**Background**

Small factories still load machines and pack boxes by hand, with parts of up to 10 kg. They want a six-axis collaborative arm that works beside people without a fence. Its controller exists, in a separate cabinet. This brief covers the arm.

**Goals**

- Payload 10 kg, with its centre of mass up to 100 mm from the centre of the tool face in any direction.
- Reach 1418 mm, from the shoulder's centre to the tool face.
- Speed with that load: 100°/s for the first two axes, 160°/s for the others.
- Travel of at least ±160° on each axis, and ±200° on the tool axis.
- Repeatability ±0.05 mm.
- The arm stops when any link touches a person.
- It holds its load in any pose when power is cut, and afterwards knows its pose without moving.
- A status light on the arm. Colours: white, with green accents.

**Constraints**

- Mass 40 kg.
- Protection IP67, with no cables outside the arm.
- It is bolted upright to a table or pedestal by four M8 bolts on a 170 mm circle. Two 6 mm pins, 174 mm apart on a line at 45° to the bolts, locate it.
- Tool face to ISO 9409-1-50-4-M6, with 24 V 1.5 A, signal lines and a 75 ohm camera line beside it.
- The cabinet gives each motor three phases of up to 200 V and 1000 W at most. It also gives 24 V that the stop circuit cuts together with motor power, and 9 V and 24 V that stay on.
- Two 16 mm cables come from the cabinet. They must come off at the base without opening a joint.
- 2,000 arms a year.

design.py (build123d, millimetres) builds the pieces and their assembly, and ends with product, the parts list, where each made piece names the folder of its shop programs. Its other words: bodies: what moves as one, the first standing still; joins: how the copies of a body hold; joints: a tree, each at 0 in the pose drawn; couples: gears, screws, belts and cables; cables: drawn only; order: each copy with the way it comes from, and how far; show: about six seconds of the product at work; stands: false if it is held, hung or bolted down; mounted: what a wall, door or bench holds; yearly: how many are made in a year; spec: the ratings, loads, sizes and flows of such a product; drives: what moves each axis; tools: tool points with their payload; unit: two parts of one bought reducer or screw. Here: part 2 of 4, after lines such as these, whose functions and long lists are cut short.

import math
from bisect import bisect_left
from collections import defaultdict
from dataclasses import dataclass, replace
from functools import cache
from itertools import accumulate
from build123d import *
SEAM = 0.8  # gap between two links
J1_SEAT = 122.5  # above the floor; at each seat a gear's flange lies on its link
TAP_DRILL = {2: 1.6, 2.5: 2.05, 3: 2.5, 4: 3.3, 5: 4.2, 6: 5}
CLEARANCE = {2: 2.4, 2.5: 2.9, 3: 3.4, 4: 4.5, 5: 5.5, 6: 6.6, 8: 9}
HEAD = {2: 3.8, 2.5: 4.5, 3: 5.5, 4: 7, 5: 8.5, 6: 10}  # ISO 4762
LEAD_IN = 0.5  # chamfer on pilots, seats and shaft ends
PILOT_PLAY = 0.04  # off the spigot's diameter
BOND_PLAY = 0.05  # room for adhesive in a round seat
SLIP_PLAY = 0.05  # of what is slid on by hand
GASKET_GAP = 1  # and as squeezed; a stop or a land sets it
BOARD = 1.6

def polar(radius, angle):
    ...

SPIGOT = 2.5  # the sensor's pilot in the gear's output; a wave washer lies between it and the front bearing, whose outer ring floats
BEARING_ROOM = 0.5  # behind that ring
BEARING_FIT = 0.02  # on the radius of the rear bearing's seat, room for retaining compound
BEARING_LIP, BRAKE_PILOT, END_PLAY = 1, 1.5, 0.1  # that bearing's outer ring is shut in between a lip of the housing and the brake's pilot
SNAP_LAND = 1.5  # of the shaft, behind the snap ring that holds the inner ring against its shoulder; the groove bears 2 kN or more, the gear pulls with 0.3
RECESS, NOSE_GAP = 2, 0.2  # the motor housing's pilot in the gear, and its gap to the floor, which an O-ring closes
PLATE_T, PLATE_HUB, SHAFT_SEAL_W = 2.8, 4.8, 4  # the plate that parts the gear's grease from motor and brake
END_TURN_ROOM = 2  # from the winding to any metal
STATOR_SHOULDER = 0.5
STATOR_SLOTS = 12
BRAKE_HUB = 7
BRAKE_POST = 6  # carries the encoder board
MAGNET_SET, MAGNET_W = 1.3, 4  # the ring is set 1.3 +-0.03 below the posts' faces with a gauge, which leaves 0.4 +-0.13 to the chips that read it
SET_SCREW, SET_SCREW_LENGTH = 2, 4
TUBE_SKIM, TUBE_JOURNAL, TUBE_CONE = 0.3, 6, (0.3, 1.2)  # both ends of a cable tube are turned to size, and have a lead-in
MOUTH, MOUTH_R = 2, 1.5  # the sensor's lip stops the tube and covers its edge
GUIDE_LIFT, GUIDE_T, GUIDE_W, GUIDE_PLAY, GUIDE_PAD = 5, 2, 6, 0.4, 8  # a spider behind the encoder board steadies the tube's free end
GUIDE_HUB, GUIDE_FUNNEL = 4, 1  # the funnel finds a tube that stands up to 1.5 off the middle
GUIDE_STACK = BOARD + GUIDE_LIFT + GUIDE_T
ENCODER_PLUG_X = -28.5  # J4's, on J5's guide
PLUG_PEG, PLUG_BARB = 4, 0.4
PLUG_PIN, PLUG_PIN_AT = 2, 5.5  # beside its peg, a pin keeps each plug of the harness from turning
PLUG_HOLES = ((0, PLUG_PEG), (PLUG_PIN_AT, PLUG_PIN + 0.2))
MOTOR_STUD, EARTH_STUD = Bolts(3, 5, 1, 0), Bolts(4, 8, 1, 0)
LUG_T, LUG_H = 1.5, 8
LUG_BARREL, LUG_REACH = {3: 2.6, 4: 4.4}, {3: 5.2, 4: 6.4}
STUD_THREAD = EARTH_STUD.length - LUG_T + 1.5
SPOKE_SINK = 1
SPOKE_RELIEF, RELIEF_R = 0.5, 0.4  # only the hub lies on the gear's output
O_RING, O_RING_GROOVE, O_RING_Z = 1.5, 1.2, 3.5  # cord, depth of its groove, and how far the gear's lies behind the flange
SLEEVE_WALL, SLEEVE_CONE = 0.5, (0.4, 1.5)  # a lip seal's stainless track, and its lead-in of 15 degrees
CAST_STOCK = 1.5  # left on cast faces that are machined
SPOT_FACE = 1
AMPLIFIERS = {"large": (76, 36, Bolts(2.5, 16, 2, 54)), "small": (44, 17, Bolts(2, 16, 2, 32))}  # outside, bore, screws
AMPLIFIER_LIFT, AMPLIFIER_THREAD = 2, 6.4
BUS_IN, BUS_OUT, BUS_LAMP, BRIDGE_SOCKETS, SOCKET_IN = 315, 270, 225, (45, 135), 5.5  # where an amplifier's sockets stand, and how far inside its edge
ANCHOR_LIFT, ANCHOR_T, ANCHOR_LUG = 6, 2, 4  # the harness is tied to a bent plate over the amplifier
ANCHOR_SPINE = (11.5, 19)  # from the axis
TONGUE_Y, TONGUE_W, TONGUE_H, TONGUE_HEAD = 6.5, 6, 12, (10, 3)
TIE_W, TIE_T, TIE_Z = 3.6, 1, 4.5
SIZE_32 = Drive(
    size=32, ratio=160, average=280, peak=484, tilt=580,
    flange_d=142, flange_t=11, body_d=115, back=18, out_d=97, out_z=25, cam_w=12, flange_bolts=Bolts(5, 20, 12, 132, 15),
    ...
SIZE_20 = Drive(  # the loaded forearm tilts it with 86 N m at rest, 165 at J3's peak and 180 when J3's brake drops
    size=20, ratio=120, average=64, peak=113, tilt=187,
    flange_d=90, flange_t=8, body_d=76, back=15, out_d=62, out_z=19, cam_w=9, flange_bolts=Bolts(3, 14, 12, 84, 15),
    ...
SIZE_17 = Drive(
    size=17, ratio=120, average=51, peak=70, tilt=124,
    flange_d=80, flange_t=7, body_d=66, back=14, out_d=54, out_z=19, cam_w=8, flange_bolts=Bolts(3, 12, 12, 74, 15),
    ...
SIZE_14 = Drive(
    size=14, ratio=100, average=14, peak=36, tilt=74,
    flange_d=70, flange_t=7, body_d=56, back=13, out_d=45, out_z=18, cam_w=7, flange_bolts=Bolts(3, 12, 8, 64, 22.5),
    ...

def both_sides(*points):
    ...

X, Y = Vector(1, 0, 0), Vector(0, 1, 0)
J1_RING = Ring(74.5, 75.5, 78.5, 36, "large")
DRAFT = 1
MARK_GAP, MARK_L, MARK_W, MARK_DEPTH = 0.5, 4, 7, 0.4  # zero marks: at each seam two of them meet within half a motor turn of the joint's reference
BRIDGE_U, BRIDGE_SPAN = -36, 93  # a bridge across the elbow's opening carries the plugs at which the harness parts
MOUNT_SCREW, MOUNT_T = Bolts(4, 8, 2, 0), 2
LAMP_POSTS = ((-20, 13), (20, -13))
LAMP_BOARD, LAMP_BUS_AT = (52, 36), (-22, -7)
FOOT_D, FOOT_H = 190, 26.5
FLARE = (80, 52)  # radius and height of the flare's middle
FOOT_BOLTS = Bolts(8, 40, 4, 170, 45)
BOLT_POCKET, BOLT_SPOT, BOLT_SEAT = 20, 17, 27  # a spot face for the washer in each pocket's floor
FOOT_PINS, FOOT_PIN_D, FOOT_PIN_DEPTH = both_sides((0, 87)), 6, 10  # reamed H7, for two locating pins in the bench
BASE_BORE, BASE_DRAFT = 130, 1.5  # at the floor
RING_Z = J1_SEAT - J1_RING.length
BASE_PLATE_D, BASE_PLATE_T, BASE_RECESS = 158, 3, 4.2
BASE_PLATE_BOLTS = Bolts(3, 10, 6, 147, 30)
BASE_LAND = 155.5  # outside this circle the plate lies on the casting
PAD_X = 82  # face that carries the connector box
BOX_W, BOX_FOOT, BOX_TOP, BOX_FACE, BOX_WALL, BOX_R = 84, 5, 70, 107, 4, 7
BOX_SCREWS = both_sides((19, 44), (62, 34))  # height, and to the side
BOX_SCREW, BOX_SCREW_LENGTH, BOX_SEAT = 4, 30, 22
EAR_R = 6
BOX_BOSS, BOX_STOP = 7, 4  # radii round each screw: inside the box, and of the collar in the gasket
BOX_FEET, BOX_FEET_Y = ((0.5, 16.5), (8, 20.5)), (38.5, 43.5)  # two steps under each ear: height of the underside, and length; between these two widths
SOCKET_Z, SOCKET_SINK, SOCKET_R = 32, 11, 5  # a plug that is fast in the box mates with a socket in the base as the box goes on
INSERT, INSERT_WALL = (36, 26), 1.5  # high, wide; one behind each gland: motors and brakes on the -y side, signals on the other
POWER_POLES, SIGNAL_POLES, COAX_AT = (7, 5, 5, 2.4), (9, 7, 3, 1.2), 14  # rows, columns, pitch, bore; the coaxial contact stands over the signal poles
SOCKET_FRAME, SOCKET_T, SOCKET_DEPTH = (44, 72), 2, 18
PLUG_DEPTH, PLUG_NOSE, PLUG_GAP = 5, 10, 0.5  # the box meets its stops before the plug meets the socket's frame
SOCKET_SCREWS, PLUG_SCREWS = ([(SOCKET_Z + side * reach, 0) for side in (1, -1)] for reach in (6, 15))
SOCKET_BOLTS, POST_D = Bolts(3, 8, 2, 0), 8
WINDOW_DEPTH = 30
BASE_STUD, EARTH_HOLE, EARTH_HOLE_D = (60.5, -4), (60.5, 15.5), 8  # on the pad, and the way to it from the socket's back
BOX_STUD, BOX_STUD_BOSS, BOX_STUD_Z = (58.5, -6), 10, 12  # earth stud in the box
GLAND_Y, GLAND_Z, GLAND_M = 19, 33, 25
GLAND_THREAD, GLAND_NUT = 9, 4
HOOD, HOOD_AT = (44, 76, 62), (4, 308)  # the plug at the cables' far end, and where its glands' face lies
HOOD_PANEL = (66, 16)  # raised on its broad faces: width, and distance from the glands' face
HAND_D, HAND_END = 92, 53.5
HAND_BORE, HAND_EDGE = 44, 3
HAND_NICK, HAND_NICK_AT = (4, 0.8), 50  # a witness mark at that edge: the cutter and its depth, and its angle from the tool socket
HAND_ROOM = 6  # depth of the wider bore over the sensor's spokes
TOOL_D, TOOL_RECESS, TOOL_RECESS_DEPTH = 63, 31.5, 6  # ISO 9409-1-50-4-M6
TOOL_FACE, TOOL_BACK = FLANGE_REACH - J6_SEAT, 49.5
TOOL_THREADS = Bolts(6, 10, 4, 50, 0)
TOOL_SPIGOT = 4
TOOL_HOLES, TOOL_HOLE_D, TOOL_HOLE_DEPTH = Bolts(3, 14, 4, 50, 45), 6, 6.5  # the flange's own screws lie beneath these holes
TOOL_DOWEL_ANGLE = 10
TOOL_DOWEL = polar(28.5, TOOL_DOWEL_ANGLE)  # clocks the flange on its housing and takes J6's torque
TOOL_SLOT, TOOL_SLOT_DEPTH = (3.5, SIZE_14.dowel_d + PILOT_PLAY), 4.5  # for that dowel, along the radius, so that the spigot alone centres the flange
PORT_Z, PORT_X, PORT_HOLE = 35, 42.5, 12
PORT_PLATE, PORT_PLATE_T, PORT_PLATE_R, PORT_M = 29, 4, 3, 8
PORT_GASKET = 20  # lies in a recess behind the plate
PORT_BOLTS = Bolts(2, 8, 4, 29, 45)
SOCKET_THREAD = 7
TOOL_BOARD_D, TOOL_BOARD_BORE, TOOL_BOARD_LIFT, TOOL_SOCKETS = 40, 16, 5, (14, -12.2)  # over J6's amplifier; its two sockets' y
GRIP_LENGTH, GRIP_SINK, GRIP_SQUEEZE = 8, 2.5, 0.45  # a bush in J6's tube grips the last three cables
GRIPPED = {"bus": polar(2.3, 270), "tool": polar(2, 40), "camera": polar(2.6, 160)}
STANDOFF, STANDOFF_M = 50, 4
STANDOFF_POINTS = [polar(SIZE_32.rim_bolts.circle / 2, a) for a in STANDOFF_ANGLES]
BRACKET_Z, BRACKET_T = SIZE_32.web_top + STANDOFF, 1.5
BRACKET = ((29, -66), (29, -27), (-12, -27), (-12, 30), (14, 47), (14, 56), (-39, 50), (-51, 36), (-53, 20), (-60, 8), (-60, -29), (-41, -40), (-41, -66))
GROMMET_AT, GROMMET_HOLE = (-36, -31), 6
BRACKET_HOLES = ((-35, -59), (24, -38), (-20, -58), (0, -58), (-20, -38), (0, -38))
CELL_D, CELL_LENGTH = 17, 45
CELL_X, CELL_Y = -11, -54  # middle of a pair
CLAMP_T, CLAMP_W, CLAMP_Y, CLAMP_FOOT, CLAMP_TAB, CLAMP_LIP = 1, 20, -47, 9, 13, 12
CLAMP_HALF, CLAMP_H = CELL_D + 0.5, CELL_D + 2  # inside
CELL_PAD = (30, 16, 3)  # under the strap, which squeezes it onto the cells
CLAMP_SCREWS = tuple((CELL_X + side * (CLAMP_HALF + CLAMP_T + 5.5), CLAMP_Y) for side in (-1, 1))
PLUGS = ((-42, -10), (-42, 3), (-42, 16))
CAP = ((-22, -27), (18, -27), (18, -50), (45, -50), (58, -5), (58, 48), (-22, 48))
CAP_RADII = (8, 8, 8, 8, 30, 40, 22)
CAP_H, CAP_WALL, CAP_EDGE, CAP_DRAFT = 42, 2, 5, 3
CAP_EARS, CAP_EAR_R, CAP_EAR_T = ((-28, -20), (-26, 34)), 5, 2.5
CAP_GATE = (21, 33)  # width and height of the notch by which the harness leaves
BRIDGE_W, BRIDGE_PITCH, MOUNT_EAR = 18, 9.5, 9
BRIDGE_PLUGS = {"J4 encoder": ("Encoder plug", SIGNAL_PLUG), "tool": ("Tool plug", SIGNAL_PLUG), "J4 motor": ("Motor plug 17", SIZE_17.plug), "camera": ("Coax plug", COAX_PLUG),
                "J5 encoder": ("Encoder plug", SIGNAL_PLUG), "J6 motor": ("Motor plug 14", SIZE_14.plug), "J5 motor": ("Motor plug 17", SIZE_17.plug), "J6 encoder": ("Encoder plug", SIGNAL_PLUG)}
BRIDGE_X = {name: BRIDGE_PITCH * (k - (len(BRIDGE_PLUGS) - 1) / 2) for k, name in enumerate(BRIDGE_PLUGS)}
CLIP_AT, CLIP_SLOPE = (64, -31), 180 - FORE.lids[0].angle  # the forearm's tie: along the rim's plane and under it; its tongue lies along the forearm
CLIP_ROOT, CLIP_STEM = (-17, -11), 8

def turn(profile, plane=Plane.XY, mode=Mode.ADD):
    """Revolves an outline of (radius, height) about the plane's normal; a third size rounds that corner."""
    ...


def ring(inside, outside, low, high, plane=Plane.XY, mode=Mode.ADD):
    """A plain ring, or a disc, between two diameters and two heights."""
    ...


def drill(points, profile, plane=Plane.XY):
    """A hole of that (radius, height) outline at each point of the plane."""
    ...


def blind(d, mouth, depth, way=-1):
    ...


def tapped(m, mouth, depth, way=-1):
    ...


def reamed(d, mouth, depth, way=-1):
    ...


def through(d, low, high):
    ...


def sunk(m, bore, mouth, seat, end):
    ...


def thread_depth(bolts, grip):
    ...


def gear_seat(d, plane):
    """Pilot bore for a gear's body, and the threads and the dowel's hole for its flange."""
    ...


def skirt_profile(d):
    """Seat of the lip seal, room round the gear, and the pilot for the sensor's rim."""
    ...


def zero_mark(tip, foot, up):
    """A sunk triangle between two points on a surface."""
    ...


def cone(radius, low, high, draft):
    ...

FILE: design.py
# ================================================================ the drive's made pieces
def housing_outline(d):
    """From the front: outside, then inside."""
    front, flange, r, c = d.housing_top, -d.back - d.housing_t, d.housing_d / 2, LEAD_IN
    pilot, plate, stator, shoulder, bearing = r - PILOT_PLAY / 2, d.plate_d / 2, (d.stator_d + BOND_PLAY) / 2, d.stator_d / 2 - STATOR_SHOULDER, d.bearing_d / 2 + BEARING_FIT
    lip, stop = d.bearing_d / 2 - 1.5, d.wall_top - BEARING_LIP
    outside = [(pilot - c, front), (pilot, front - c), (pilot, -d.back), (d.body_d / 2 - 0.25, -d.back), (d.body_d / 2 - 0.25, flange), (r, flange), (r, d.housing_end + c), (r - c, d.housing_end)]
    inside = [(plate + 0.3, front), (plate, front - 0.3), (plate, front - PLATE_T), (stator + 0.3, front - PLATE_T), (stator, front - PLATE_T - 0.3), (stator, d.stack_foot), (shoulder, d.stack_foot),
              (shoulder, d.wall_top), (lip, d.wall_top), (lip, stop), (bearing, stop), (bearing, d.housing_end + 0.3), (bearing + 0.3, d.housing_end)]
    return outside, inside


def outlet_plane(d):
    return Plane((d.outlet_x, 0, d.outlet_z), x_dir=(0, 1, 0), z_dir=(1, 0, 0))


def make_motor_housing(d):
    """A turned cup that holds the seal plate, the stator and the rear bearing, and carries the brake."""
    outside, inside = housing_outline(d)
    with BuildPart() as part:
        turn(outside + inside[::-1])
        drill(d.housing_bolts.points, through(CLEARANCE[d.housing_bolts.m], -d.back - d.housing_t, -d.back))
        drill([d.earth_at], through(MOTOR_STUD.m, -d.back - d.housing_t, -d.back))
        drill(d.brake_bolts.points, through(d.brake_bolts.m, d.housing_end, d.wall_top))
        with BuildSketch(outlet_plane(d)):
            Rectangle(30, 2 * d.outlet_d)
        extrude(amount=1, mode=Mode.SUBTRACT)
        drill([(0, 0)], through(d.outlet_d, -7, 0), outlet_plane(d))
    return part.part


def plate_outline(d):
    """From the back: outside; from the front: inside."""
    front, rim, seat, hub, lip, c = d.housing_top, (d.plate_d - BOND_PLAY) / 2, d.shaft_seal_d / 2, d.shaft_seal_d / 2 + 2, d.track_d / 2 + 1, 0.3
    outside = [(hub - c, front - PLATE_HUB), (hub, front - PLATE_HUB + c), (hub, front - PLATE_T), (rim, front - PLATE_T), (rim, front)]
    return outside, [(seat + c, front), (seat, front - c), (seat, front - SHAFT_SEAL_W), (lip, front - SHAFT_SEAL_W), (lip, front - PLATE_HUB)]


def make_seal_plate(d):
    """Shuts the motor's front. It carries the shaft seal, and presses an O-ring on the gear's back, so that the grease stays in the gear."""
    outside, inside = plate_outline(d)
    with BuildPart() as part:
        turn(outside + inside)
        ring(d.rebate_d, d.plate_d, d.housing_top + NOSE_GAP - O_RING_GROOVE, d.housing_top, mode=Mode.SUBTRACT)
    return part.part


def shaft_steps(d):
    """Diameter and lower end of each step, from the nose: bearing, relief, wave generator, seal's track, collar, rotor, shoulder, bearing, tail."""
    return [(d.journal, d.front_bearing), (d.cam_bore - 0.3, d.cam_top), (d.cam_bore + d.cam_press, d.cam_foot), (d.track_d, d.housing_top - PLATE_HUB - 0.5),
            (max(d.rotor_bore + 3, d.track_d + 1), d.stack_top), (d.rotor_bore - BOND_PLAY, d.stack_foot), (min(d.shaft_d + 3, d.rotor_bore - 0.6), d.wall_top - BEARING_LIP),
            (d.journal, d.rear_bearing - d.groove_w - SNAP_LAND - 0.5), (d.brake_seat - SLIP_PLAY, d.shaft_end)]


def shaft_outline(d):
    """With a chamfer at each end, and cones that lead the seal's lip onto its track and the rear bearing onto its seat."""
    points, top, c = [], d.nose, 0.3
    for diameter, low in shaft_steps(d):
        r = diameter / 2
        points += [*([(r - LEAD_IN, top), (r, top - 1)] if diameter == d.track_d else [(r, top)]), (r, low)]
        top = low
    (nose, high), (seat, land), (tail, low) = points[0], points[-3], points[-1]
    return [(nose - c, high), (nose, high - c), *points[1:-3], (seat, land + 0.5), (tail, land), (tail, low + c), (tail - c, low)]


def key_plane(d):
    return Plane((0, d.key_floor, d.cam_foot + d.cam_w / 2), x_dir=(0, 0, 1), z_dir=(0, 1, 0))


def make_shaft(d):
    """The hollow motor shaft, with a keyway for the wave generator, a groove for the snap ring, and two flats that drive the brake disc and the magnet ring."""
    outline = shaft_outline(d)
    with BuildPart() as part:
        turn([*outline, (d.shaft_bore / 2, outline[-1][1]), (d.shaft_bore / 2, outline[0][1])])
        ring(d.snap_ring[0], d.shaft_d + 2, d.rear_bearing - d.groove_w, d.rear_bearing, mode=Mode.SUBTRACT)
        with BuildSketch(key_plane(d)):
            SlotOverall(d.key[1], d.key[0])
        extrude(amount=d.key[0], mode=Mode.SUBTRACT)
        with BuildSketch(Plane.XY.offset(d.shaft_end)):
            Circle(d.shaft_d / 2)
            Rectangle(d.shaft_d + 2, d.flats - SLIP_PLAY, mode=Mode.SUBTRACT)
        extrude(amount=d.flats_top - d.shaft_end, mode=Mode.SUBTRACT)
    return part.part


def sensor_outline(d):
    """From the gear's side: outside, then inside."""
    nose, pilot, rim, c = d.out_z - SPIGOT, (d.bearing_d - PILOT_PLAY) / 2, (d.sensor_d - d.rim_play) / 2, LEAD_IN
    tube, under = d.tube_seat / 2 + BOND_PLAY, d.out_z + SPOKE_RELIEF
    outside = [(pilot - 0.3, nose), (pilot, nose + 0.3), (pilot, d.out_z), (d.hub_d / 2, d.out_z), (d.hub_d / 2, under, RELIEF_R),
               (rim - c, under), (rim, under + c), (rim, d.web_z - c), (rim - c, d.web_z)]
    inside = [(pilot - 1.8, nose), (pilot - 1.8, nose + 1), (tube + c, nose + 1), (tube, nose + 1 + c), (tube, d.tube_top), (d.tube_bore / 2, d.tube_top), (d.tube_bore / 2, d.web_z, MOUTH_R)]
    return outside, inside


def make_torque_sensor(d):
    """A steel wheel whose spokes flex: the hub is screwed to the gear's output, the rim to the next link.
    Rated torque strains the spokes' waists by 50 to 140 millionths. The tilt that the gear bears stresses them to 250 MPa at most, and their rounded roots to 380; at J4 to 150 and 230."""
    outside, inside = sensor_outline(d)
    pitch, board, hub, rim, floor = 360 / d.spokes, d.amplifier_bolts, d.hub_d / 2, d.rim_d / 2, d.web_z - SPOKE_SINK
    with BuildPart() as part:
        turn(outside + inside[::-1])
        turn([(hub, d.web_z + 1), (hub, floor, d.root_r), (rim, floor, d.root_r), (rim, d.web_z + 1)], mode=Mode.SUBTRACT)
        with BuildSketch(Plane.XY.offset(d.out_z)):
            for k in range(d.spokes):
                SlotArc(Edge.make_three_point_arc(*(polar(d.spoke_r, k * pitch + a) for a in (d.window_gap, pitch / 2, pitch - d.window_gap))), d.window_w - 0.1)
        extrude(amount=d.sensor_t, mode=Mode.SUBTRACT)
        drill(d.hub_bolts.points, sunk(d.hub_bolts.m, HEAD[d.hub_bolts.m] + 0.5, d.web_z, d.hub_seat, d.out_z))
        drill(d.rim_bolts.points, through(d.rim_bolts.m, d.out_z, d.web_z))
        drill([d.dowel_at], through(d.dowel_d, d.out_z, d.web_z))
        drill(board.points, tapped(board.m, d.web_z, AMPLIFIER_THREAD))
    return part.part


def tube_end(d, face, way, length):
    """One end of a cable tube, from its face inward: outside, then inside."""
    seat, bore, (taper, cone_length) = d.tube_seat / 2, d.tube_bore / 2, TUBE_CONE
    return [(seat - taper, face), (seat, face + way * cone_length), (seat, face + way * length), (d.tube_d / 2, face + way * length)], [(bore + 0.3, face), (bore, face + way * 0.5)]


def tube_ends(d):
    return tube_end(d, d.tube_top, -1, d.tube_top - d.out_z + SPIGOT), tube_end(d, d.tube_end, 1, TUBE_JOURNAL)


def make_cable_tube(d):
    """Keeps the harness off the fast shaft; bonded in the sensor's hub, against its lip."""
    (top, top_bore), (tail, tail_bore) = tube_ends(d)
    with BuildPart() as part:
        turn(top + tail[::-1] + tail_bore + top_bore[::-1])
    return part.part


def plug_places(d):
    """Where plugs snap into a tube guide; J5's holds J4's two as well."""
    return {SIZE_20: (), SIZE_17: (d.plug_x, -d.plug_x, ENCODER_PLUG_X)}.get(d, (d.plug_x,))


def guide_bore(d):
    """From the board's side: funnel, bearing, and the bell mouth that covers the tube's end."""
    r, mouth = (d.tube_seat + GUIDE_PLAY) / 2, d.tube_bore / 2
    return [(r + GUIDE_FUNNEL, -GUIDE_HUB), (r, GUIDE_FUNNEL - GUIDE_HUB), (r, 0), (mouth, 0), (mouth, GUIDE_T, GUIDE_T - 0.2)]


def make_tube_guide(d):
    """A plain bearing for the cable tube, so that the harness can't push the tube onto the shaft. The cables leave over its mouth, which doesn't turn; it also carries the motor's plug."""
    hub = d.tube_d / 2 + 2
    with BuildPart() as part:
        with BuildSketch():
            Circle(hub + 2)
            for x, y in d.board_bolts.points:
                SlotCenterPoint((x / 2, y / 2), (x, y), GUIDE_W)
            for x in plug_places(d):
                SlotCenterPoint((x / 2, 0), (x, 0), GUIDE_PAD)
                SlotCenterPoint((x, 0), (x, PLUG_PIN_AT), GUIDE_W)
            Circle(hub, mode=Mode.SUBTRACT)
            with Locations(*d.board_bolts.points):
                Circle(board_hole(d.board_bolts.m) / 2, mode=Mode.SUBTRACT)
        extrude(amount=GUIDE_T)
        turn([*guide_bore(d), (hub, GUIDE_T), (hub, 0), (hub - 0.1, -GUIDE_HUB)])
        for x in plug_places(d):
            for y, hole in PLUG_HOLES:
                drill([(x, y)], through(hole, 0, GUIDE_T))
    return part.part


def anchor_outline(kind):
    """The flat part of a harness anchor: a yoke round the bundle."""
    bolts, (near, far), lug = AMPLIFIERS[kind][2], ANCHOR_SPINE, ANCHOR_LUG
    inner, outer = bolts.circle / 2 - lug, bolts.circle / 2 + lug
    half = [(inner, near), (inner, -lug), (outer, -lug), (outer, near - 1), (inner, far)]
    with BuildSketch(mode=Mode.PRIVATE) as outline:
        Polygon(*half, *((-x, y) for x, y in half[::-1]), align=None)
        fillet(outline.vertices(), 2)
        with Locations(*bolts.points):
            Circle(CLEARANCE[bolts.m] / 2, mode=Mode.SUBTRACT)
    return outline.sketch


def make_anchor(kind):
    """Its tongue stands up beside the bundle, and the tongue's head keeps the tie on."""
    t, (head_w, head_h) = ANCHOR_T, TONGUE_HEAD
    with BuildPart() as part:
        extrude(anchor_outline(kind), t, dir=(0, 0, 1))
        with BuildSketch(Plane.YZ):
            with BuildLine():
                FilletPolyline((ANCHOR_SPINE[0], t / 2), (TONGUE_Y + t / 2, t / 2), (TONGUE_Y + t / 2, TONGUE_H), radius=1.5 * t)
            trace(line_width=t)
        extrude(amount=TONGUE_W / 2, both=True)
        with Locations((0, TONGUE_Y + t / 2, TONGUE_H - head_h / 2)):
            Box(head_w, t, head_h)
    return part.part


def make_tie(bundle):
    """Drawn tight round the tongue and the cables, each of which is an x, a y and a diameter."""
    back = TONGUE_Y + ANCHOR_T
    round_cables = [Vector(x, y) + Vector(*polar(d / 2 + 0.2, a)) for x, y, d in bundle for a in range(0, 360, 30)]
    points = [*round_cables, *(Vector(side * TONGUE_W / 2, y) for side in (-1, 1) for y in (TONGUE_Y, back))]
    hull = dict.fromkeys(tuple(max(points, key=lambda p: p.dot(Vector(*polar(1, a)))))[:2] for a in range(5, 360, 10))
    with BuildPart() as part:
        with BuildSketch():
            Polygon(*hull, align=None)
            offset(amount=TIE_T, kind=Kind.INTERSECTION)
            with Locations((0, back + 2)):
                Rectangle(5, 3)
            Polygon(*hull, align=None, mode=Mode.SUBTRACT)
        extrude(amount=TIE_W, dir=(0, 0, 1))
    return part.part


def board_hole(m):
    return m + 0.2


def make_round_board(outside, bore, bolts, flat=None):
    with BuildPart() as part:
        with BuildSketch():
            Circle(outside / 2)
            Circle(bore / 2, mode=Mode.SUBTRACT)
            if flat:
                split(bisect_by=Plane.YZ.offset(flat), keep=Keep.BOTTOM)
            with Locations(*bolts.points):
                Circle(board_hole(bolts.m) / 2, mode=Mode.SUBTRACT)
        extrude(amount=BOARD)
    return part.part


def make_encoder_board(d):
    """Its underside reads the magnet ring's face; the flat lets the motor's leads pass."""
    return make_round_board(d.board_d, d.board_bore, d.board_bolts, d.board_flat)

def amplifier_socket(kind, angle):
    return polar(AMPLIFIERS[kind][0] / 2 - SOCKET_IN, angle)


def make_amplifier_board(kind):
    return make_round_board(*AMPLIFIERS[kind])


def make_tool_board():
    return make_round_board(TOOL_BOARD_D, TOOL_BOARD_BORE, AMPLIFIERS["small"][2])


def make_lamp_board():
    with BuildPart() as part:
        with BuildSketch():
            Rectangle(*LAMP_BOARD)
            with Locations(*LAMP_POSTS):
                Circle(board_hole(3) / 2, mode=Mode.SUBTRACT)
        extrude(amount=BOARD)
    return part.part


# ================================================================ the drive's bought pieces
def turned(*profile):
    with BuildPart() as part:
        turn(profile)
    return part.part


def plain_ring(inside, outside, low, high):
    return turned((inside / 2, low), (outside / 2, low), (outside / 2, high), (inside / 2, high))


def tooth_r(d):
    return d.size * 1.27


def race(d, play=0):
    """The V in which the crossed rollers run."""
    r, z = d.out_d / 2 + play, (d.out_z + 1) / 2
    return [(r, z - 3), (r + 3, z), (r, z + 3)]


def make_circular_spline(d):
    r, groove = d.body_d / 2 - 0.01, -O_RING_Z
    with BuildPart() as part:
        turn([(tooth_r(d) + 0.05, 0), (r, 0), (r, groove + 1), (r - O_RING_GROOVE, groove + 1), (r - O_RING_GROOVE, groove - 1), (r, groove - 1), (r, -d.back + LEAD_IN), (r - LEAD_IN, -d.back),
              (d.housing_d / 2, -d.back), (d.housing_d / 2, -d.back + RECESS), (tooth_r(d) + 0.05, -d.back + RECESS)])
        drill(d.housing_bolts.points, through(d.housing_bolts.m, -d.back, -d.back + thread_depth(d.housing_bolts, d.housing_t)))
    return part.part


def make_gear_flange(d):
    """Outer ring of the crossed roller bearing."""
    r, top = d.out_d / 2 + 0.03, d.out_z - 3
    with BuildPart() as part:
        turn([(r, top), (d.body_d / 2, top), (d.body_d / 2, d.flange_t), (d.flange_d / 2 - LEAD_IN, d.flange_t), (d.flange_d / 2, d.flange_t - LEAD_IN), (d.flange_d / 2, 0), (r, 0), *race(d, 0.03)])
        drill(d.flange_bolts.points, through(CLEARANCE[d.flange_bolts.m], 0, d.flange_t))
        drill([d.gear_dowel_at], through(d.dowel_d + SLIP_PLAY, 0, d.flange_t))
    return part.part


def make_output_ring(d):
    """Its inner ring."""
    seat, floor = d.bearing_d / 2 + 0.01, d.front_bearing - BEARING_ROOM  # G6, so that the bearing's outer ring can slide
    with BuildPart() as part:
        turn([(seat - 1.5, 3), (d.out_d / 2, 3), *race(d), (d.out_d / 2, d.out_z), (seat + LEAD_IN, d.out_z), (seat, d.out_z - LEAD_IN), (seat, floor), (seat - 1.5, floor)])
        drill(d.hub_bolts.points, through(d.hub_bolts.m, d.out_z - thread_depth(d.hub_bolts, d.hub_seat - d.out_z), d.out_z))
    return part.part


def make_flexspline(d):
    r, boss, lip = tooth_r(d), d.bearing_d / 2 - 1.5, d.cam_foot
    return turned((boss, 3), (boss + 4, 3), (boss + 4, 1.6), (r, 1.6), (r, lip), (r - 0.6, lip), (r - 0.6, 1), (boss + 4, 1), (boss + 4, 0), (boss, 0))


def make_wave_generator(d):
    r, bore, low, high, key = tooth_r(d) - 0.65, d.cam_bore / 2, d.cam_foot, d.cam_top, d.key[0]
    with BuildPart() as part:
        turn([(bore + LEAD_IN, low), (r, low), (r, high), (r - 4, high), (r - 4, high - 2), (bore + 2.5, high - 2), (bore + 2.5, high), (bore, high), (bore, low + LEAD_IN)])
        with Locations((0, d.key_floor, low)):
            Box(key + 0.02, key + 0.2, d.cam_w, align=(Align.CENTER, Align.MIN, Align.MIN), mode=Mode.SUBTRACT)
    return part.part


def make_key(d):
    """DIN 6885 A."""
    with BuildPart() as part:
        with BuildSketch():
            SlotOverall(d.key[1], d.key[0])
        extrude(amount=d.key[0])
    return part.part


def make_shaft_seal(d):
    """Its lip looks toward the gear."""
    r, lip, low, high = d.shaft_seal_d / 2 + 0.1, d.track_d / 2 - 0.25, d.housing_top - SHAFT_SEAL_W, d.housing_top
    return turned((r, high), (r, low), (lip + 0.7, low), (lip, high - 1.2), (lip + 0.6, high - 0.7), (lip + 1.4, low + 1), (r - 1, low + 1), (r - 1, high))


def ball_d(d):
    return d.shaft_d + 0.32 * (d.bearing_d - d.shaft_d)


def make_inner_race(d):
    return plain_ring(d.shaft_d, ball_d(d), 0, d.bearing_w)


def make_outer_race(d):
    return plain_ring(ball_d(d) + 0.5, d.bearing_d, 0, d.bearing_w)


def make_snap_ring(d):
    """Without lugs, so that it clears the bearing's seal."""
    groove, t, width = d.snap_ring
    with BuildPart() as part:
        ring(groove, groove + 2 * width, -t, 0)
        with Locations((groove / 2, 0)):
            Box(3 * width, 2, 2 * t, mode=Mode.SUBTRACT)
    return part.part


def wave_washer_size(d):
    return d.bearing_d - 0.4, d.wave[0]


def make_wave_washer(d):
    """Three waves, at the working height, where they are stressed to 1100 MPa at most."""
    _, t, high, *_ = d.wave

    def wave(diameter):
        return Edge.make_spline([(*polar(diameter / 2, a), (high - t) * (1 + math.cos(math.radians(3 * a))) / 2) for a in range(0, 360, 10)], periodic=True)

    with BuildPart() as part:
        extrude(Face.make_surface_from_curves(*(wave(diameter) for diameter in wave_washer_size(d))), t, dir=(0, 0, 1))
    return part.part


def stator_slots(d):
    with BuildSketch(Plane.XY.offset(d.stack_foot), mode=Mode.PRIVATE) as slots:
        with PolarLocations((d.gap_d + d.stator_d - 3) / 4, STATOR_SLOTS):
            Rectangle((d.stator_d - d.gap_d) / 2 - 3.5, d.gap_d / 8)
    return slots.sketch


def make_stator(d):
    with BuildPart() as part:
        ring(d.gap_d, d.stator_d, d.stack_foot, d.stack_top)
        extrude(stator_slots(d), d.stack, mode=Mode.SUBTRACT)
    return part.part


def make_winding(d):
    """The copper in the stator's slots, and its end turns on both faces."""
    inside, outside = d.gap_d / 2 + 0.5, d.stator_d / 2 - STATOR_SHOULDER - END_TURN_ROOM
    with BuildPart() as part:
        extrude(stator_slots(d), d.stack)
        for face, way in ((d.stack_top, 1), (d.stack_foot, -1)):
            shoulder, crown = face + way * (d.overhang - 1), face + way * d.overhang
            turn([(inside, face), (outside, face), (outside, shoulder), (outside - 1, crown), (inside + 1, crown), (inside, shoulder)])
    return part.part


def make_rotor(d):
    return plain_ring(d.rotor_bore, d.gap_d - 1.2, d.stack_foot, d.stack_top)


def disc_r(d):
    return d.brake_bolts.circle / 2 - HEAD[d.brake_bolts.m] / 2 - 1.3


def make_brake(d):
    """Coil, armature and plate; z = 0 lies on the motor housing. Its pilot stands behind the bearing's outer ring, and three posts carry the encoder board."""
    r, bore, pilot, recess = d.housing_d / 2 - 1, d.brake_seat / 2 + 2.3, (d.bearing_d - PILOT_PLAY) / 2, d.bearing_d / 2 - 1.5
    m, posts, nose, end = d.brake_bolts.m, d.board_bolts, BRAKE_PILOT - END_PLAY, -d.brake_w
    with BuildPart() as part:
        turn([(recess, nose), (pilot - 0.3, nose), (pilot, nose - 0.3), (pilot, 0), (r, 0), (r, end), (bore, end), (bore, end + 2),
              (disc_r(d) + 0.5, end + 2), (disc_r(d) + 0.5, end + 4.2), (bore, end + 4.2), (bore, -1), (recess, -1)])
        with Locations(*((*p, end) for p in posts.points)):
            Cylinder(posts.m, BRAKE_POST, align=(Align.CENTER, Align.CENTER, Align.MAX))
        drill(d.brake_bolts.points, sunk(m, HEAD[m] + 0.4, end, end + m, 0))
        drill(posts.points, through(posts.m, *post_thread(d)))
    return part.part


def post_thread(d):
    face = -d.brake_w - BRAKE_POST
    return face, face + thread_depth(d.board_bolts, GUIDE_STACK)


def make_brake_disc(d):
    """Floats on the shaft's flats, so that the springs clamp it from both sides."""
    hub, slot = d.brake_seat / 2 + 2, 2.1
    with BuildPart() as part:
        turn([(0, 0), (hub, 0), (hub, slot), (disc_r(d), slot), (disc_r(d), slot + 2), (hub, slot + 2), (hub, BRAKE_HUB), (0, BRAKE_HUB)])
        with BuildSketch():
            Circle(d.brake_seat / 2)
            Rectangle(d.shaft_d, d.flats, mode=Mode.INTERSECT)
        extrude(amount=BRAKE_HUB, mode=Mode.SUBTRACT)
    return part.part


def set_screw_planes(d):
    """In the magnet ring, on the shaft's flats, looking outward."""
    return [Plane((0, side * (d.flats - SLIP_PLAY) / 2, MAGNET_W / 2), x_dir=(1, 0, 0), z_dir=(0, side, 0)) for side in (1, -1)]


def make_magnet_ring(d):
    """A steel ring with two magnetic tracks on its face at z = 0. It slides on the shaft's tail until it is locked on the flats, so that the air gap can be set."""
    with BuildPart() as part:
        ring(d.brake_seat, d.magnet_d, 0, MAGNET_W)
        for plane in set_screw_planes(d):
            drill([(0, 0)], through(SET_SCREW, 0, d.magnet_d / 2), plane)
    return part.part


def make_lead_bush(d):
    """Lines the leads' hole through the motor housing's whole wall."""
    r, inner = (d.outlet_d - 0.1) / 2, d.stator_d / 2 - STATOR_SHOULDER - d.outlet_x - 0.5
    return turned((r - 0.7, inner), (r, inner), (r, 0), (r + 1.2, 0), (r + 1.2, 1), (r - 0.3, 1), (r - 0.7, 0.6))


def make_plug(size, panel=GUIDE_T, latch=True):
    """A mated pair, whose slit, barbed peg snaps into a panel of that thickness; the latched ones have a pin too."""
    r, catch = PLUG_PEG / 2, -panel - 0.15
    with BuildPart() as part:
        Box(*size, align=(Align.CENTER, Align.CENTER, Align.MIN))
        ring(0, PLUG_PEG + 1.6, 0, 5, mode=Mode.SUBTRACT)
        turn([(0, 5), (r - 0.1, 5), (r - 0.1, catch), (r + PLUG_BARB, catch), (r - 0.6, catch - 2.5), (0, catch - 2.5)])
        Box(1.6, PLUG_PEG + 1, 10, mode=Mode.SUBTRACT)
        if latch:
            with Locations((0, 0, size[2] + 1)):
                Box(size[0] / 2, 3.5, 2)
            with Locations((PLUG_PIN_AT, 0)):
                Cylinder(PLUG_PIN / 2, panel, align=(Align.CENTER, Align.CENTER, Align.MAX))
    return part.part


def make_earth_lug(m, bent=True):
    """A ring terminal on a serrated washer; its barrel is bent up, or lies flat."""
    r, reach = LUG_BARREL[m] / 2, LUG_REACH[m]
    with BuildPart() as part:
        with BuildSketch():
            Circle(HEAD[m] / 2)
            Rectangle(2 * r - 0.2, reach, align=(Align.CENTER, Align.MAX))
            Circle(m / 2 + 0.1, mode=Mode.SUBTRACT)
        extrude(amount=LUG_T)
        ring(0, 2 * r, 0, LUG_H, Plane((0, -reach, 0)) if bent else Plane((0, r - reach, r + 0.1), z_dir=(0, -1, 0)))
    return part.part


def make_wear_sleeve(d):
    """Covers the gear flange's whole rim, so that no plain steel lies outside the seal."""
    bore, r, (taper, length) = d.flange_d / 2 - 0.02, d.sleeve_d / 2, SLEEVE_CONE
    return turned((bore, 0), (r, 0), (r, d.flange_t - length), (r - taper, d.flange_t), (bore, d.flange_t))


def make_lip_seal(d):
    r, lip, top = d.seal_d / 2 + 0.12, d.sleeve_d / 2 - 0.25, SEAM + 1 + d.seal_w
    return turned((r, SEAM + 1), (r, top), (lip + 0.7, top), (lip, SEAM + 2), (lip + 0.6, SEAM + 1.6), (lip + 1.4, top - 1), (r - 1, top - 1), (r - 1, SEAM + 1))


def make_o_ring(bore):
    with BuildPart() as part:
        Torus((bore + O_RING) / 2, O_RING / 2)
    return part.part


def make_gauge():
    """Two grids at +45 and -45 degrees to the spoke, in series: torque stretches one and shortens the other."""
    with BuildPart() as part:
        Box(3, 2, 0.3, align=(Align.CENTER, Align.CENTER, Align.MIN))
    return part.part


# ================================================================ base
def pad_outline():
    half = BOX_W / 2
    with BuildSketch(Plane.YZ.offset(40), mode=Mode.PRIVATE) as pad:
        flare = (BOX_TOP - FOOT_H + 5) * math.tan(math.radians(BASE_DRAFT))
        Polygon((-half - flare, FOOT_H - 5), (half + flare, FOOT_H - 5), (half, BOX_TOP), (-half, BOX_TOP), align=None)
        fillet(pad.vertices().group_by(Axis.Y)[-1], BOX_R)
    return pad.sketch


def base_hollow(floor, stock):
    lean, seat, pilot, top = math.tan(math.radians(BASE_DRAFT)), J1_SEAT - SIZE_32.seat_t, SIZE_32.body_d / 2 - CAST_STOCK, J1_SEAT + stock
    bore = BASE_BORE / 2 - seat * lean
    with BuildPart(mode=Mode.PRIVATE) as room:
        turn([(0, floor), (BASE_BORE / 2 - floor * lean, floor), (bore + 3 * lean, seat - 3), (bore - 3, seat), (pilot, seat), (pilot - 0.6, top), (0, top)])
    return room.part


def base_body(floor=0, stock=0):
    """Foot, flare, neck and the pad for the connector box; with stock, as it is cast."""
    lean, neck_r, top = math.tan(math.radians(BASE_DRAFT)), J1_RING.neck + stock, J1_SEAT + stock
    with BuildPart(mode=Mode.PRIVATE) as body:
        with BuildSketch(Plane.XZ):
            with BuildLine():
                rim = (FOOT_D / 2 - FOOT_H * lean / 2, FOOT_H)
                ThreePointArc(rim, FLARE, (J1_RING.small, RING_Z))
                Polyline((J1_RING.small, RING_Z), (neck_r, RING_Z + stock), (neck_r - stock / 2, top), (0, top), (0, floor), (FOOT_D / 2 - floor * lean / 2, floor), rim)
            make_face()
        revolve(axis=Axis.Z)
        extrude(pad_outline(), PAD_X - 35, dir=(1, 0, 0))
        split(bisect_by=Plane((PAD_X + stock, 0, BOX_TOP), z_dir=(1, 0, lean if stock else 0)), keep=Keep.BOTTOM)
        add(base_hollow(floor, stock), mode=Mode.SUBTRACT)
    return body.part


PAD = Plane((PAD_X, 0, 0), x_dir=(0, 0, 1), z_dir=(1, 0, 0))  # x is the height


def socket_outline(size, play=0, at=((SOCKET_Z, 0),)):
    """Seen along x, height to the right."""
    with BuildSketch(mode=Mode.PRIVATE) as outline:
        with Locations(*at):
            RectangleRounded(size[0] + 2 * play, size[1] + 2 * play, SOCKET_R)
    return outline.sketch


INSERTS = both_sides((SOCKET_Z, GLAND_Y))
WINDOW_PLAY, FRAME_PLAY = INSERT_WALL + 0.5, 0.5


def make_base():
    """Cast, quenched and aged to T6, like the links."""
    with BuildPart() as part:
        add(base_body())
        extrude(PAD * socket_outline(SOCKET_FRAME, FRAME_PLAY), SOCKET_SINK, dir=(-1, 0, 0), mode=Mode.SUBTRACT)
        extrude(PAD * socket_outline(INSERT, WINDOW_PLAY, INSERTS), WINDOW_DEPTH, dir=(-1, 0, 0), mode=Mode.SUBTRACT)
        drill(SOCKET_SCREWS, through(SOCKET_BOLTS.m, -WINDOW_DEPTH, 0), PAD)
        drill([BASE_STUD], tapped(EARTH_STUD.m, 0, STUD_THREAD), PAD)
        drill([EARTH_HOLE], through(EARTH_HOLE_D, -WINDOW_DEPTH, 0), PAD)
        drill(BOX_SCREWS, tapped(BOX_SCREW, 0, BOX_SCREW_LENGTH - BOX_SEAT - GASKET_GAP + 1), PAD)
        gear_seat(SIZE_32, Plane((0, 0, J1_SEAT), x_dir=(0, -1, 0)))
        drill(FOOT_BOLTS.points, [*through(BOLT_POCKET, RING_Z, BOLT_SEAT + SPOT_FACE), *sunk(FOOT_BOLTS.m, BOLT_SPOT, BOLT_SEAT + SPOT_FACE, BOLT_SEAT, 0)])
        drill(FOOT_PINS, reamed(FOOT_PIN_D, 0, FOOT_PIN_DEPTH, 1))
        ring(0, BASE_PLATE_D + 0.6, 0, BASE_RECESS - GASKET_GAP, mode=Mode.SUBTRACT)
        ring(0, BASE_LAND, 0, BASE_RECESS, mode=Mode.SUBTRACT)
        drill(BASE_PLATE_BOLTS.points, tapped(BASE_PLATE_BOLTS.m, BASE_RECESS, thread_depth(BASE_PLATE_BOLTS, BASE_PLATE_T + GASKET_GAP), 1))
    return part.part


def make_base_socket():
    """The arm's harness ends in its two inserts; z runs out from the frame's seat."""
    with BuildPart() as part:
        extrude(socket_outline(SOCKET_FRAME), SOCKET_T)
        extrude(socket_outline(INSERT, INSERT_WALL, INSERTS), -SOCKET_DEPTH)
        extrude(Pos(0, 0, SOCKET_T) * socket_outline(INSERT, 0.2, INSERTS), -PLUG_NOSE, mode=Mode.SUBTRACT)
        drill(SOCKET_SCREWS, through(CLEARANCE[SOCKET_BOLTS.m], 0, SOCKET_T))
    return part.part


def noses(places, back):
    """A plug's two inserts, from the height `back` down, with a lead-in and the bores of their contacts."""
    face, (power, (x, y)) = back - PLUG_NOSE, places
    with BuildPart(mode=Mode.PRIVATE) as inserts:
        extrude(Pos(0, 0, back) * socket_outline(INSERT, 0, places), -PLUG_NOSE)
        chamfer(inserts.edges().group_by(Axis.Z)[0], 1)
        for at, (rows, columns, pitch, bore) in ((power, POWER_POLES), ((x - SIGNAL_POLES[2], y), SIGNAL_POLES)):
            drill([Vector(at) + p.position for p in GridLocations(pitch, pitch, rows, columns).local_locations], through(bore, face, face + 2))
        drill([(x + COAX_AT, y)], through(4, face, face + 2))
    return inserts.part


PLUG_SEAT = SOCKET_BOLTS.m + 0.2  # of its screws' heads, under the frame's face


def make_base_plug():
    """Screwed to two posts in the box; z runs from its frame's face toward the glands."""
    m = SOCKET_BOLTS.m
    with BuildPart() as part:
        extrude(socket_outline(SOCKET_FRAME), PLUG_DEPTH)
        add(noses(INSERTS, 0))
        drill(PLUG_SCREWS, sunk(m, HEAD[m] + 0.5, 0, PLUG_SEAT, PLUG_DEPTH))
        drill(SOCKET_SCREWS, through(HEAD[m] + 1.5, 0, PLUG_SEAT))
    return part.part


COUNTERSINK = 2.24 * BASE_PLATE_BOLTS.m + 0.2


def make_base_plate():
    """Closes the base from below."""
    with BuildPart() as part:
        ring(0, BASE_PLATE_D, 0, BASE_PLATE_T)
        hole = CLEARANCE[BASE_PLATE_BOLTS.m]
        drill(BASE_PLATE_BOLTS.points, [(hole / 2, 0), (hole / 2, BASE_PLATE_T - (COUNTERSINK - hole) / 2), (COUNTERSINK / 2, BASE_PLATE_T)])
    return part.part


def base_gasket_outline():
    with BuildSketch() as outline:
        Circle(BASE_LAND / 2 - 0.25)
        Circle(BASE_BORE / 2, mode=Mode.SUBTRACT)
        with Locations(*BASE_PLATE_BOLTS.points):
            Circle(1.7, mode=Mode.SUBTRACT)
    return outline.sketch


def box_outline(inset=0):
    """Seen along x, height to the right; the lower screws stand in ears."""
    with BuildSketch(mode=Mode.PRIVATE) as outline:
        with Locations(((BOX_FOOT + BOX_TOP) / 2, 0)):
            RectangleRounded(BOX_TOP - BOX_FOOT - 2 * inset, BOX_W - 2 * inset, BOX_R - inset)
        with Locations(*BOX_SCREWS[:2]):
            Circle(EAR_R - inset)
    return outline.sketch


def box_room(inset=0):
    with BuildSketch(mode=Mode.PRIVATE) as room:
        with Locations(((BOX_FOOT + BOX_TOP) / 2, 0)):
            RectangleRounded(BOX_TOP - BOX_FOOT - 2 * (BOX_WALL + inset), BOX_W - 2 * (BOX_WALL + inset), BOX_R - BOX_WALL - inset)
        with Locations(*BOX_SCREWS):
            Circle(BOX_BOSS + inset, mode=Mode.SUBTRACT)
    return room.sketch


BOX_DEPTH = BOX_FACE - PAD_X - GASKET_GAP
GLANDS = both_sides((GLAND_Z, GLAND_Y))
POST_END = SOCKET_T + PLUG_GAP + PLUG_DEPTH - SOCKET_SINK - GASKET_GAP
POST_THREAD = thread_depth(SOCKET_BOLTS, PLUG_DEPTH - PLUG_SEAT)


def box_hollow():
    with BuildPart(mode=Mode.PRIVATE) as room:
        loft([box_room(), Pos(0, 0, BOX_DEPTH - BOX_WALL) * box_room(0.75)], ruled=True)
        fillet(room.faces().sort_by(Axis.Z)[-1].edges(), 1)
        drill([BOX_STUD], cone(BOX_STUD_BOSS / 2, BOX_STUD_Z, BOX_DEPTH, 2)[1:-1])
        with Locations((*BOX_STUD, BOX_STUD_Z)):
            Cone(TAP_DRILL[EARTH_STUD.m] / 2 - 0.1, TAP_DRILL[EARTH_STUD.m] / 2 - 0.4, STUD_THREAD + 1, align=(Align.CENTER, Align.CENTER, Align.MIN))
        with Locations(*BOX_SCREWS):
            Cone(CLEARANCE[BOX_SCREW] / 2 + 0.75, CLEARANCE[BOX_SCREW] / 2, BOX_SEAT, align=(Align.CENTER, Align.CENTER, Align.MIN))
    return room.part


def box_stops():
    """Collars as high as the squeezed gasket, so that the screws clamp through metal."""
    bore = CLEARANCE[BOX_SCREW] / 2 + 0.75
    with BuildPart(mode=Mode.PRIVATE) as collar:
        turn([(bore + 0.04, -GASKET_GAP), (BOX_STOP - 0.04, -GASKET_GAP), (BOX_STOP, 0), (bore, 0)])
    return [collar.part.moved(Pos(*p)) for p in BOX_SCREWS]


def box_posts():
    """They carry the plug, and stand out beyond the rim."""
    with BuildPart(mode=Mode.PRIVATE) as post:
        turn(cone(POST_D / 2, POST_END, BOX_DEPTH - BOX_WALL, DRAFT))
    return [post.part.moved(Pos(*p)) for p in PLUG_SCREWS]


def box_body():
    (near, far), top = BOX_FEET_Y, BOX_SCREWS[0][0]
    with BuildPart(mode=Mode.PRIVATE) as body:
        loft([box_outline(), Pos(0, 0, BOX_DEPTH) * box_outline(0.9)], ruled=True)
        for low, length in BOX_FEET:
            with BuildSketch() as feet:
                with Locations(*both_sides(((low + top) / 2, (near + far) / 2))):
                    Rectangle(top - low, far - near)
            extrude(feet.sketch, length, taper=DRAFT)
    return body.part


def box_casting():
    with BuildPart(mode=Mode.PRIVATE) as part:
        add(box_body())
        add(box_hollow(), mode=Mode.SUBTRACT)
        drill(GLANDS, [(GLAND_M / 2 + 0.15, BOX_DEPTH - BOX_WALL), (GLAND_M / 2 + 0.3, BOX_DEPTH)])
        drill(BOX_SCREWS, [(3.8, BOX_SEAT), (3.9, BOX_DEPTH)])
        add(box_stops() + box_posts())
    return part.part


def make_connector_box():
    """A die-cast hood that holds the base's plug, with two holes for cable glands and an earth stud, whose face is left bare; z runs out from its rim."""
    with BuildPart() as part:
        add(box_casting())
        drill([BOX_STUD], tapped(EARTH_STUD.m, BOX_STUD_Z, STUD_THREAD, 1))
        drill(PLUG_SCREWS, tapped(SOCKET_BOLTS.m, POST_END, POST_THREAD, 1))
    return part.part


def box_gasket_outline():
    with BuildSketch() as outline:
        add(box_outline())
        add(box_room(1), mode=Mode.SUBTRACT)
        with Locations(*BOX_SCREWS):
            Circle(BOX_STOP + 0.1, mode=Mode.SUBTRACT)
    return outline.sketch


def hexagon(across, low, high):
    with BuildSketch(Plane.XY.offset(low)) as section:
        RegularPolygon(across / 2, 6, major_radius=False)
    extrude(section.sketch, high - low)


CABLE_D = 16


def make_gland():
    with BuildPart() as part:
        turn([(0, -GLAND_THREAD), (GLAND_M / 2, -GLAND_THREAD), (GLAND_M / 2, 23), (GLAND_M / 2 - 2.5, 27), (0, 27)])
        hexagon(27, 0, 4)
        hexagon(27, 11, 22)
        ring(0, CABLE_D + 0.2, -GLAND_THREAD, 27, mode=Mode.SUBTRACT)
    return part.part


def make_hood():
    """The rectangular plug that goes into the cabinet, with the same two inserts; z runs toward its glands."""
    high, wide, long = HOOD
    with BuildPart() as part:
        with BuildSketch():
            RectangleRounded(high - 2, wide - 2, 4)
        extrude(amount=-long)
        with BuildSketch(Plane.XY.offset(-long)):
            RectangleRounded(high, wide + 8, 3)
        extrude(amount=12)
        with BuildSketch(Plane.XY.offset(-long)):
            RectangleRounded(high, HOOD_PANEL[0], 0.8)
        extrude(amount=long - HOOD_PANEL[1])
        with Locations((0, 0, -long)):
            Box(INSERT[0] + 2 * WINDOW_PLAY, 2 * GLAND_Y + INSERT[1] + 2 * WINDOW_PLAY, PLUG_NOSE + 1, align=(Align.CENTER, Align.CENTER, Align.MIN), mode=Mode.SUBTRACT)
        add(noses(both_sides((0, GLAND_Y)), PLUG_NOSE + 1 - long))
        drill(both_sides((0, GLAND_Y)), through(GLAND_M, -GLAND_THREAD - 2, 0))
    return part.part


def make_nut(m, across, height):
    with BuildPart() as part:
        hexagon(across, 0, height)
        ring(0, m, 0, height, mode=Mode.SUBTRACT)
    return part.part


# ================================================================ flange unit
def hand_outline():
    """From the seam: outside, then inside."""
    d, r, recess = SIZE_14, HAND_D / 2, TOOL_D / 2 + 0.1
    outside = [(r - 0.3, SEAM), (r, SEAM + 0.3), (r, HAND_END - HAND_EDGE), (r - HAND_EDGE, HAND_END)]
    inside = [*skirt_profile(d), (d.rim_d / 2, d.web_z), (d.rim_d / 2, d.web_z + HAND_ROOM), (HAND_BORE / 2, d.web_z + HAND_ROOM),
              (HAND_BORE / 2, TOOL_BACK - LEAD_IN), (HAND_BORE / 2 + LEAD_IN, TOOL_BACK), (recess, TOOL_BACK), (recess, HAND_END)]
    return outside, inside


PORTS = [Plane((side * PORT_X, 0, PORT_Z), x_dir=(0, side, 0), z_dir=(side, 0, 0)) for side in (1, -1)]
NICK_AT = polar((HAND_D + HAND_NICK[0]) / 2 - HAND_NICK[1], HAND_NICK_AT)
TOOL_SEAT = TOOL_FACE - TOOL_HOLE_DEPTH - TOOL_HOLES.m


def make_flange_housing():
    d = SIZE_14
    outside, inside = hand_outline()
    with BuildPart() as part:
        turn(outside + inside[::-1])
        drill(d.rim_bolts.points, sunk(d.rim_bolts.m, 6, TOOL_BACK, d.web_top, d.web_z))
        drill([d.dowel_at], blind(d.dowel_d + 0.1, d.web_z, d.dowel_length / 2 + 1, 1))
        drill(TOOL_HOLES.points, tapped(TOOL_HOLES.m, TOOL_BACK, thread_depth(TOOL_HOLES, TOOL_SEAT - TOOL_BACK)))
        drill([TOOL_DOWEL], reamed(d.dowel_d, TOOL_BACK, d.dowel_length / 2))
        add(zero_mark(*(Vector(HAND_D / 2, 0, SEAM + back) for back in (MARK_GAP, MARK_GAP + MARK_L)), X), mode=Mode.SUBTRACT)
        drill([NICK_AT], through(HAND_NICK[0], HAND_END - HAND_EDGE - 2, HAND_END))
        for port in PORTS:
            with BuildSketch(port):
                RectangleRounded(PORT_PLATE + 1, PORT_PLATE + 1, PORT_PLATE_R + 0.5)
            extrude(amount=5, mode=Mode.SUBTRACT)
            ring(0, PORT_GASKET + 1, -GASKET_GAP, 0, port, Mode.SUBTRACT)
            drill([(0, 0)], through(PORT_HOLE, -PORT_X + 15, 0), port)
            drill(PORT_BOLTS.points, tapped(PORT_BOLTS.m, 0, thread_depth(PORT_BOLTS, PORT_PLATE_T)), port)
    return part.part


def tool_outline():
    """From the back: outside, then the recess in the face."""
    r, spigot, back = TOOL_D / 2 - 0.01, (HAND_BORE - PILOT_PLAY) / 2, TOOL_BACK - TOOL_SPIGOT
    outside = [(spigot - 0.3, back), (spigot, back + 0.3), (spigot, TOOL_BACK), (r, TOOL_BACK), (r, TOOL_FACE - LEAD_IN), (r - LEAD_IN, TOOL_FACE)]
    return outside, [(TOOL_RECESS / 2 + LEAD_IN, TOOL_FACE), (TOOL_RECESS / 2, TOOL_FACE - LEAD_IN), (TOOL_RECESS / 2, TOOL_FACE - TOOL_RECESS_DEPTH), (0, TOOL_FACE - TOOL_RECESS_DEPTH)]


TOOL_GROOVE = (HAND_BORE - 2 * O_RING_GROOVE, TOOL_BACK - 3, TOOL_BACK - 1)  # floor's diameter, from, to

def make_tool_flange():
    """ISO 9409-1-50-4-M6."""
    outside, recess = tool_outline()
    back = TOOL_BACK - TOOL_SPIGOT
    with BuildPart() as part:
        turn([(0, back), *outside, *recess])
        ring(TOOL_GROOVE[0], HAND_BORE + 2, *TOOL_GROOVE[1:], mode=Mode.SUBTRACT)
        drill(TOOL_THREADS.points, tapped(TOOL_THREADS.m, TOOL_FACE, TOOL_THREADS.length)[:3] + [(TAP_DRILL[TOOL_THREADS.m] / 2, TOOL_BACK)])
        drill(TOOL_HOLES.points, sunk(TOOL_HOLES.m, TOOL_HOLE_D, TOOL_FACE, TOOL_SEAT, TOOL_BACK))
        with BuildSketch(Plane.XY.offset(TOOL_BACK)):
            with Locations(TOOL_DOWEL):
                SlotOverall(*TOOL_SLOT, rotation=TOOL_DOWEL_ANGLE)
        extrude(amount=TOOL_SLOT_DEPTH, mode=Mode.SUBTRACT)
    return part.part


def make_port_plate():
    with BuildPart() as part:
        with BuildSketch():
            RectangleRounded(PORT_PLATE, PORT_PLATE, PORT_PLATE_R)
            Circle(PORT_M / 2, mode=Mode.SUBTRACT)
            with Locations(*PORT_BOLTS.points):
                Circle(CLEARANCE[PORT_BOLTS.m] / 2, mode=Mode.SUBTRACT)
        extrude(amount=PORT_PLATE_T)
    return part.part


def port_gasket_outline():
    with BuildSketch() as outline:
        Circle(PORT_GASKET / 2)
        Circle(PORT_HOLE / 2, mode=Mode.SUBTRACT)
    return outline.sketch


def make_socket(barrel, length):
    """A round panel socket that is screwed into its plate."""
    with BuildPart() as part:
        turn([(0, -SOCKET_THREAD), (PORT_M / 2, -SOCKET_THREAD), (PORT_M / 2, 0), (barrel / 2, 3), (barrel / 2, length), (barrel / 2 - 1, length), (barrel / 2 - 1, length - 4), (0, length - 4)])
        hexagon(12, 0, 3.5)
        ring(0, 11, 3.5, 5.5)
    return part.part


def make_cable_grip():
    """A slit rubber bush; its holes are shown as the cables stretch them."""
    with BuildPart() as part:
        ring(0, SIZE_14.tube_bore + 2 * GRIP_SQUEEZE, -GRIP_LENGTH, 0)
        for name, at in GRIPPED.items():
            drill([at], through(LANES[name].d, -GRIP_LENGTH, 0))
    return part.part


# ================================================================ under the cover at the upper arm's foot
def bracket_outline():
    with BuildSketch() as outline:
        Polygon(*BRACKET, align=None)
        fillet(outline.vertices(), 4)
        for points, hole in ((STANDOFF_POINTS, CLEARANCE[STANDOFF_M]), (CLAMP_SCREWS + CAP_EARS, CLEARANCE[3]), (PLUGS, PLUG_PEG), ([GROMMET_AT], GROMMET_HOLE), (BRACKET_HOLES, 4)):
            with Locations(*points):
                Circle(hole / 2, mode=Mode.SUBTRACT)
    return outline.sketch


def make_bracket():
    with BuildPart() as part:
        extrude(bracket_outline(), BRACKET_T, dir=(0, 0, 1))
    return part.part


CLAMP_TOP = CELL_Y - CELL_LENGTH / 2 - 1.1 - CLAMP_Y  # inside of the lip over the cells' ends


def make_cell_clamp():
    """A strap over two cells, with a tab bent down over their ends; its feet lie on z = 0."""
    t, half, high = CLAMP_T, CLAMP_HALF + CLAMP_T / 2, CLAMP_H + CLAMP_T / 2
    foot = CLAMP_HALF + t + CLAMP_FOOT
    with BuildPart() as part:
        with BuildSketch(Plane.XZ):
            with BuildLine():
                FilletPolyline((-foot, t / 2), (-half, t / 2), (-half, high), (half, high), (half, t / 2), (foot, t / 2), radius=1.5 * t)
            trace(line_width=t)
        extrude(amount=CLAMP_W / 2, both=True)
        with BuildSketch(Plane.YZ):
            with BuildLine():
                FilletPolyline((0, high), (CLAMP_TOP - t / 2, high), (CLAMP_TOP - t / 2, CLAMP_H + t - CLAMP_LIP), radius=1.5 * t)
            trace(line_width=t)
        extrude(amount=CLAMP_TAB / 2, both=True)
        drill([(x - CELL_X, 0) for x, _ in CLAMP_SCREWS], through(CLEARANCE[3], 0, t))
    return part.part


def make_cell_pad():
    with BuildPart() as part:
        with Locations((0, 0, CLAMP_H)):
            Box(*CELL_PAD, align=(Align.CENTER, Align.CENTER, Align.MAX))
    return part.part


def make_cell():
    return turned((0, -CELL_LENGTH / 2), (CELL_D / 2 - 0.5, -CELL_LENGTH / 2), (CELL_D / 2, 0.5 - CELL_LENGTH / 2), (CELL_D / 2, CELL_LENGTH / 2 - 0.5), (CELL_D / 2 - 0.5, CELL_LENGTH / 2), (0, CELL_LENGTH / 2))


def make_grommet():
    r, t = GROMMET_HOLE / 2, BRACKET_T
    return turned((2, -1.5), (r + 0.5, -1.5), (r + 1.5, 0), (r, 0), (r, t), (r + 1.5, t), (r + 1, t + 1.5), (2, t + 1.5))


def cap_body(inset, low=0):
    """The cap's outside, or its inside."""
    with BuildPart(mode=Mode.PRIVATE) as body:
        with BuildSketch(Plane.XY) as plan:
            Polygon(*CAP, align=None)
            for corner, radius in zip(CAP, CAP_RADII):
                fillet(plan.vertices().sort_by_distance((*corner, 0))[0], radius)
            if inset:
                offset(amount=-inset)
        extrude(amount=CAP_H - inset, dir=(0, 0, 1), taper=CAP_DRAFT)
        fillet(body.faces().sort_by(Axis.Z)[-1].edges(), CAP_EDGE - inset)
    return body.part


def cap_notch():
    (left, y), (right, _) = CAP[2:4]
    with BuildPart(mode=Mode.PRIVATE) as notch:
        with BuildSketch(Plane.XZ.offset(-y - 9)):
            with Locations(((left + right) / 2, CAP_GATE[1] / 2)):
                Trapezoid(CAP_GATE[0], CAP_GATE[1], 90 - CAP_DRAFT)
        extrude(amount=14)
    return notch.part


def cap_ears():
    with BuildPart(mode=Mode.PRIVATE) as ears:
        with BuildSketch():
            for x, y in CAP_EARS:
                SlotCenterPoint((x + 7, y), (x, y), 2 * CAP_EAR_R)
        extrude(amount=CAP_EAR_T, dir=(0, 0, 1))
    return ears.part


def make_cap():
    """The black cap, under which the harness turns from the J2 bore up the arm."""
    with BuildPart() as part:
        add([cap_body(0), cap_ears()])
        add([cap_body(CAP_WALL), cap_notch()], mode=Mode.SUBTRACT)
        drill(CAP_EARS, through(CLEARANCE[3], 0, CAP_EAR_T))
    return part.part


# ================================================================ what holds the harness in upper arm, elbow and forearm
def bridge_outline():
    with BuildSketch() as outline:
        RectangleRounded(BRIDGE_PITCH * len(BRIDGE_PLUGS), BRIDGE_W, 3)
        SlotCenterToCenter(BRIDGE_SPAN, MOUNT_EAR)
        with GridLocations(BRIDGE_SPAN, 0, 2, 1):
            Circle(CLEARANCE[MOUNT_SCREW.m] / 2, mode=Mode.SUBTRACT)
        for y, hole in PLUG_HOLES:
            with Locations(*((x, y) for x in BRIDGE_X.values())):
                Circle(hole / 2, mode=Mode.SUBTRACT)
    return outline.sketch


def make_bridge():
    """Carries the eight plugs at which the arm's harness parts from the leads to forearm and wrist."""
    with BuildPart() as part:
        extrude(bridge_outline(), MOUNT_T, dir=(0, 0, 1))
    return part.part


def clip_leg():
    """The forearm anchor's leg and tongue, from the bend down: along the rim's plane, and under it."""
    half, (head_w, head_h), neck = TONGUE_W / 2, TONGUE_HEAD, TIE_W / 2 + 0.4
    side = [(neck, half), (neck, head_w / 2), (neck + head_h, head_w / 2)]
    tongue = [Vector(CLIP_AT) + Vector(p).rotate(Axis.Z, -CLIP_SLOPE) for p in ((CLIP_ROOT[1], half), *side, *((x, -y) for x, y in side[::-1]), (CLIP_ROOT[0], -half))]
    return [(tongue[0].X, -MOUNT_T), *((p.X, p.Y) for p in tongue), (tongue[-1].X, -MOUNT_T)]
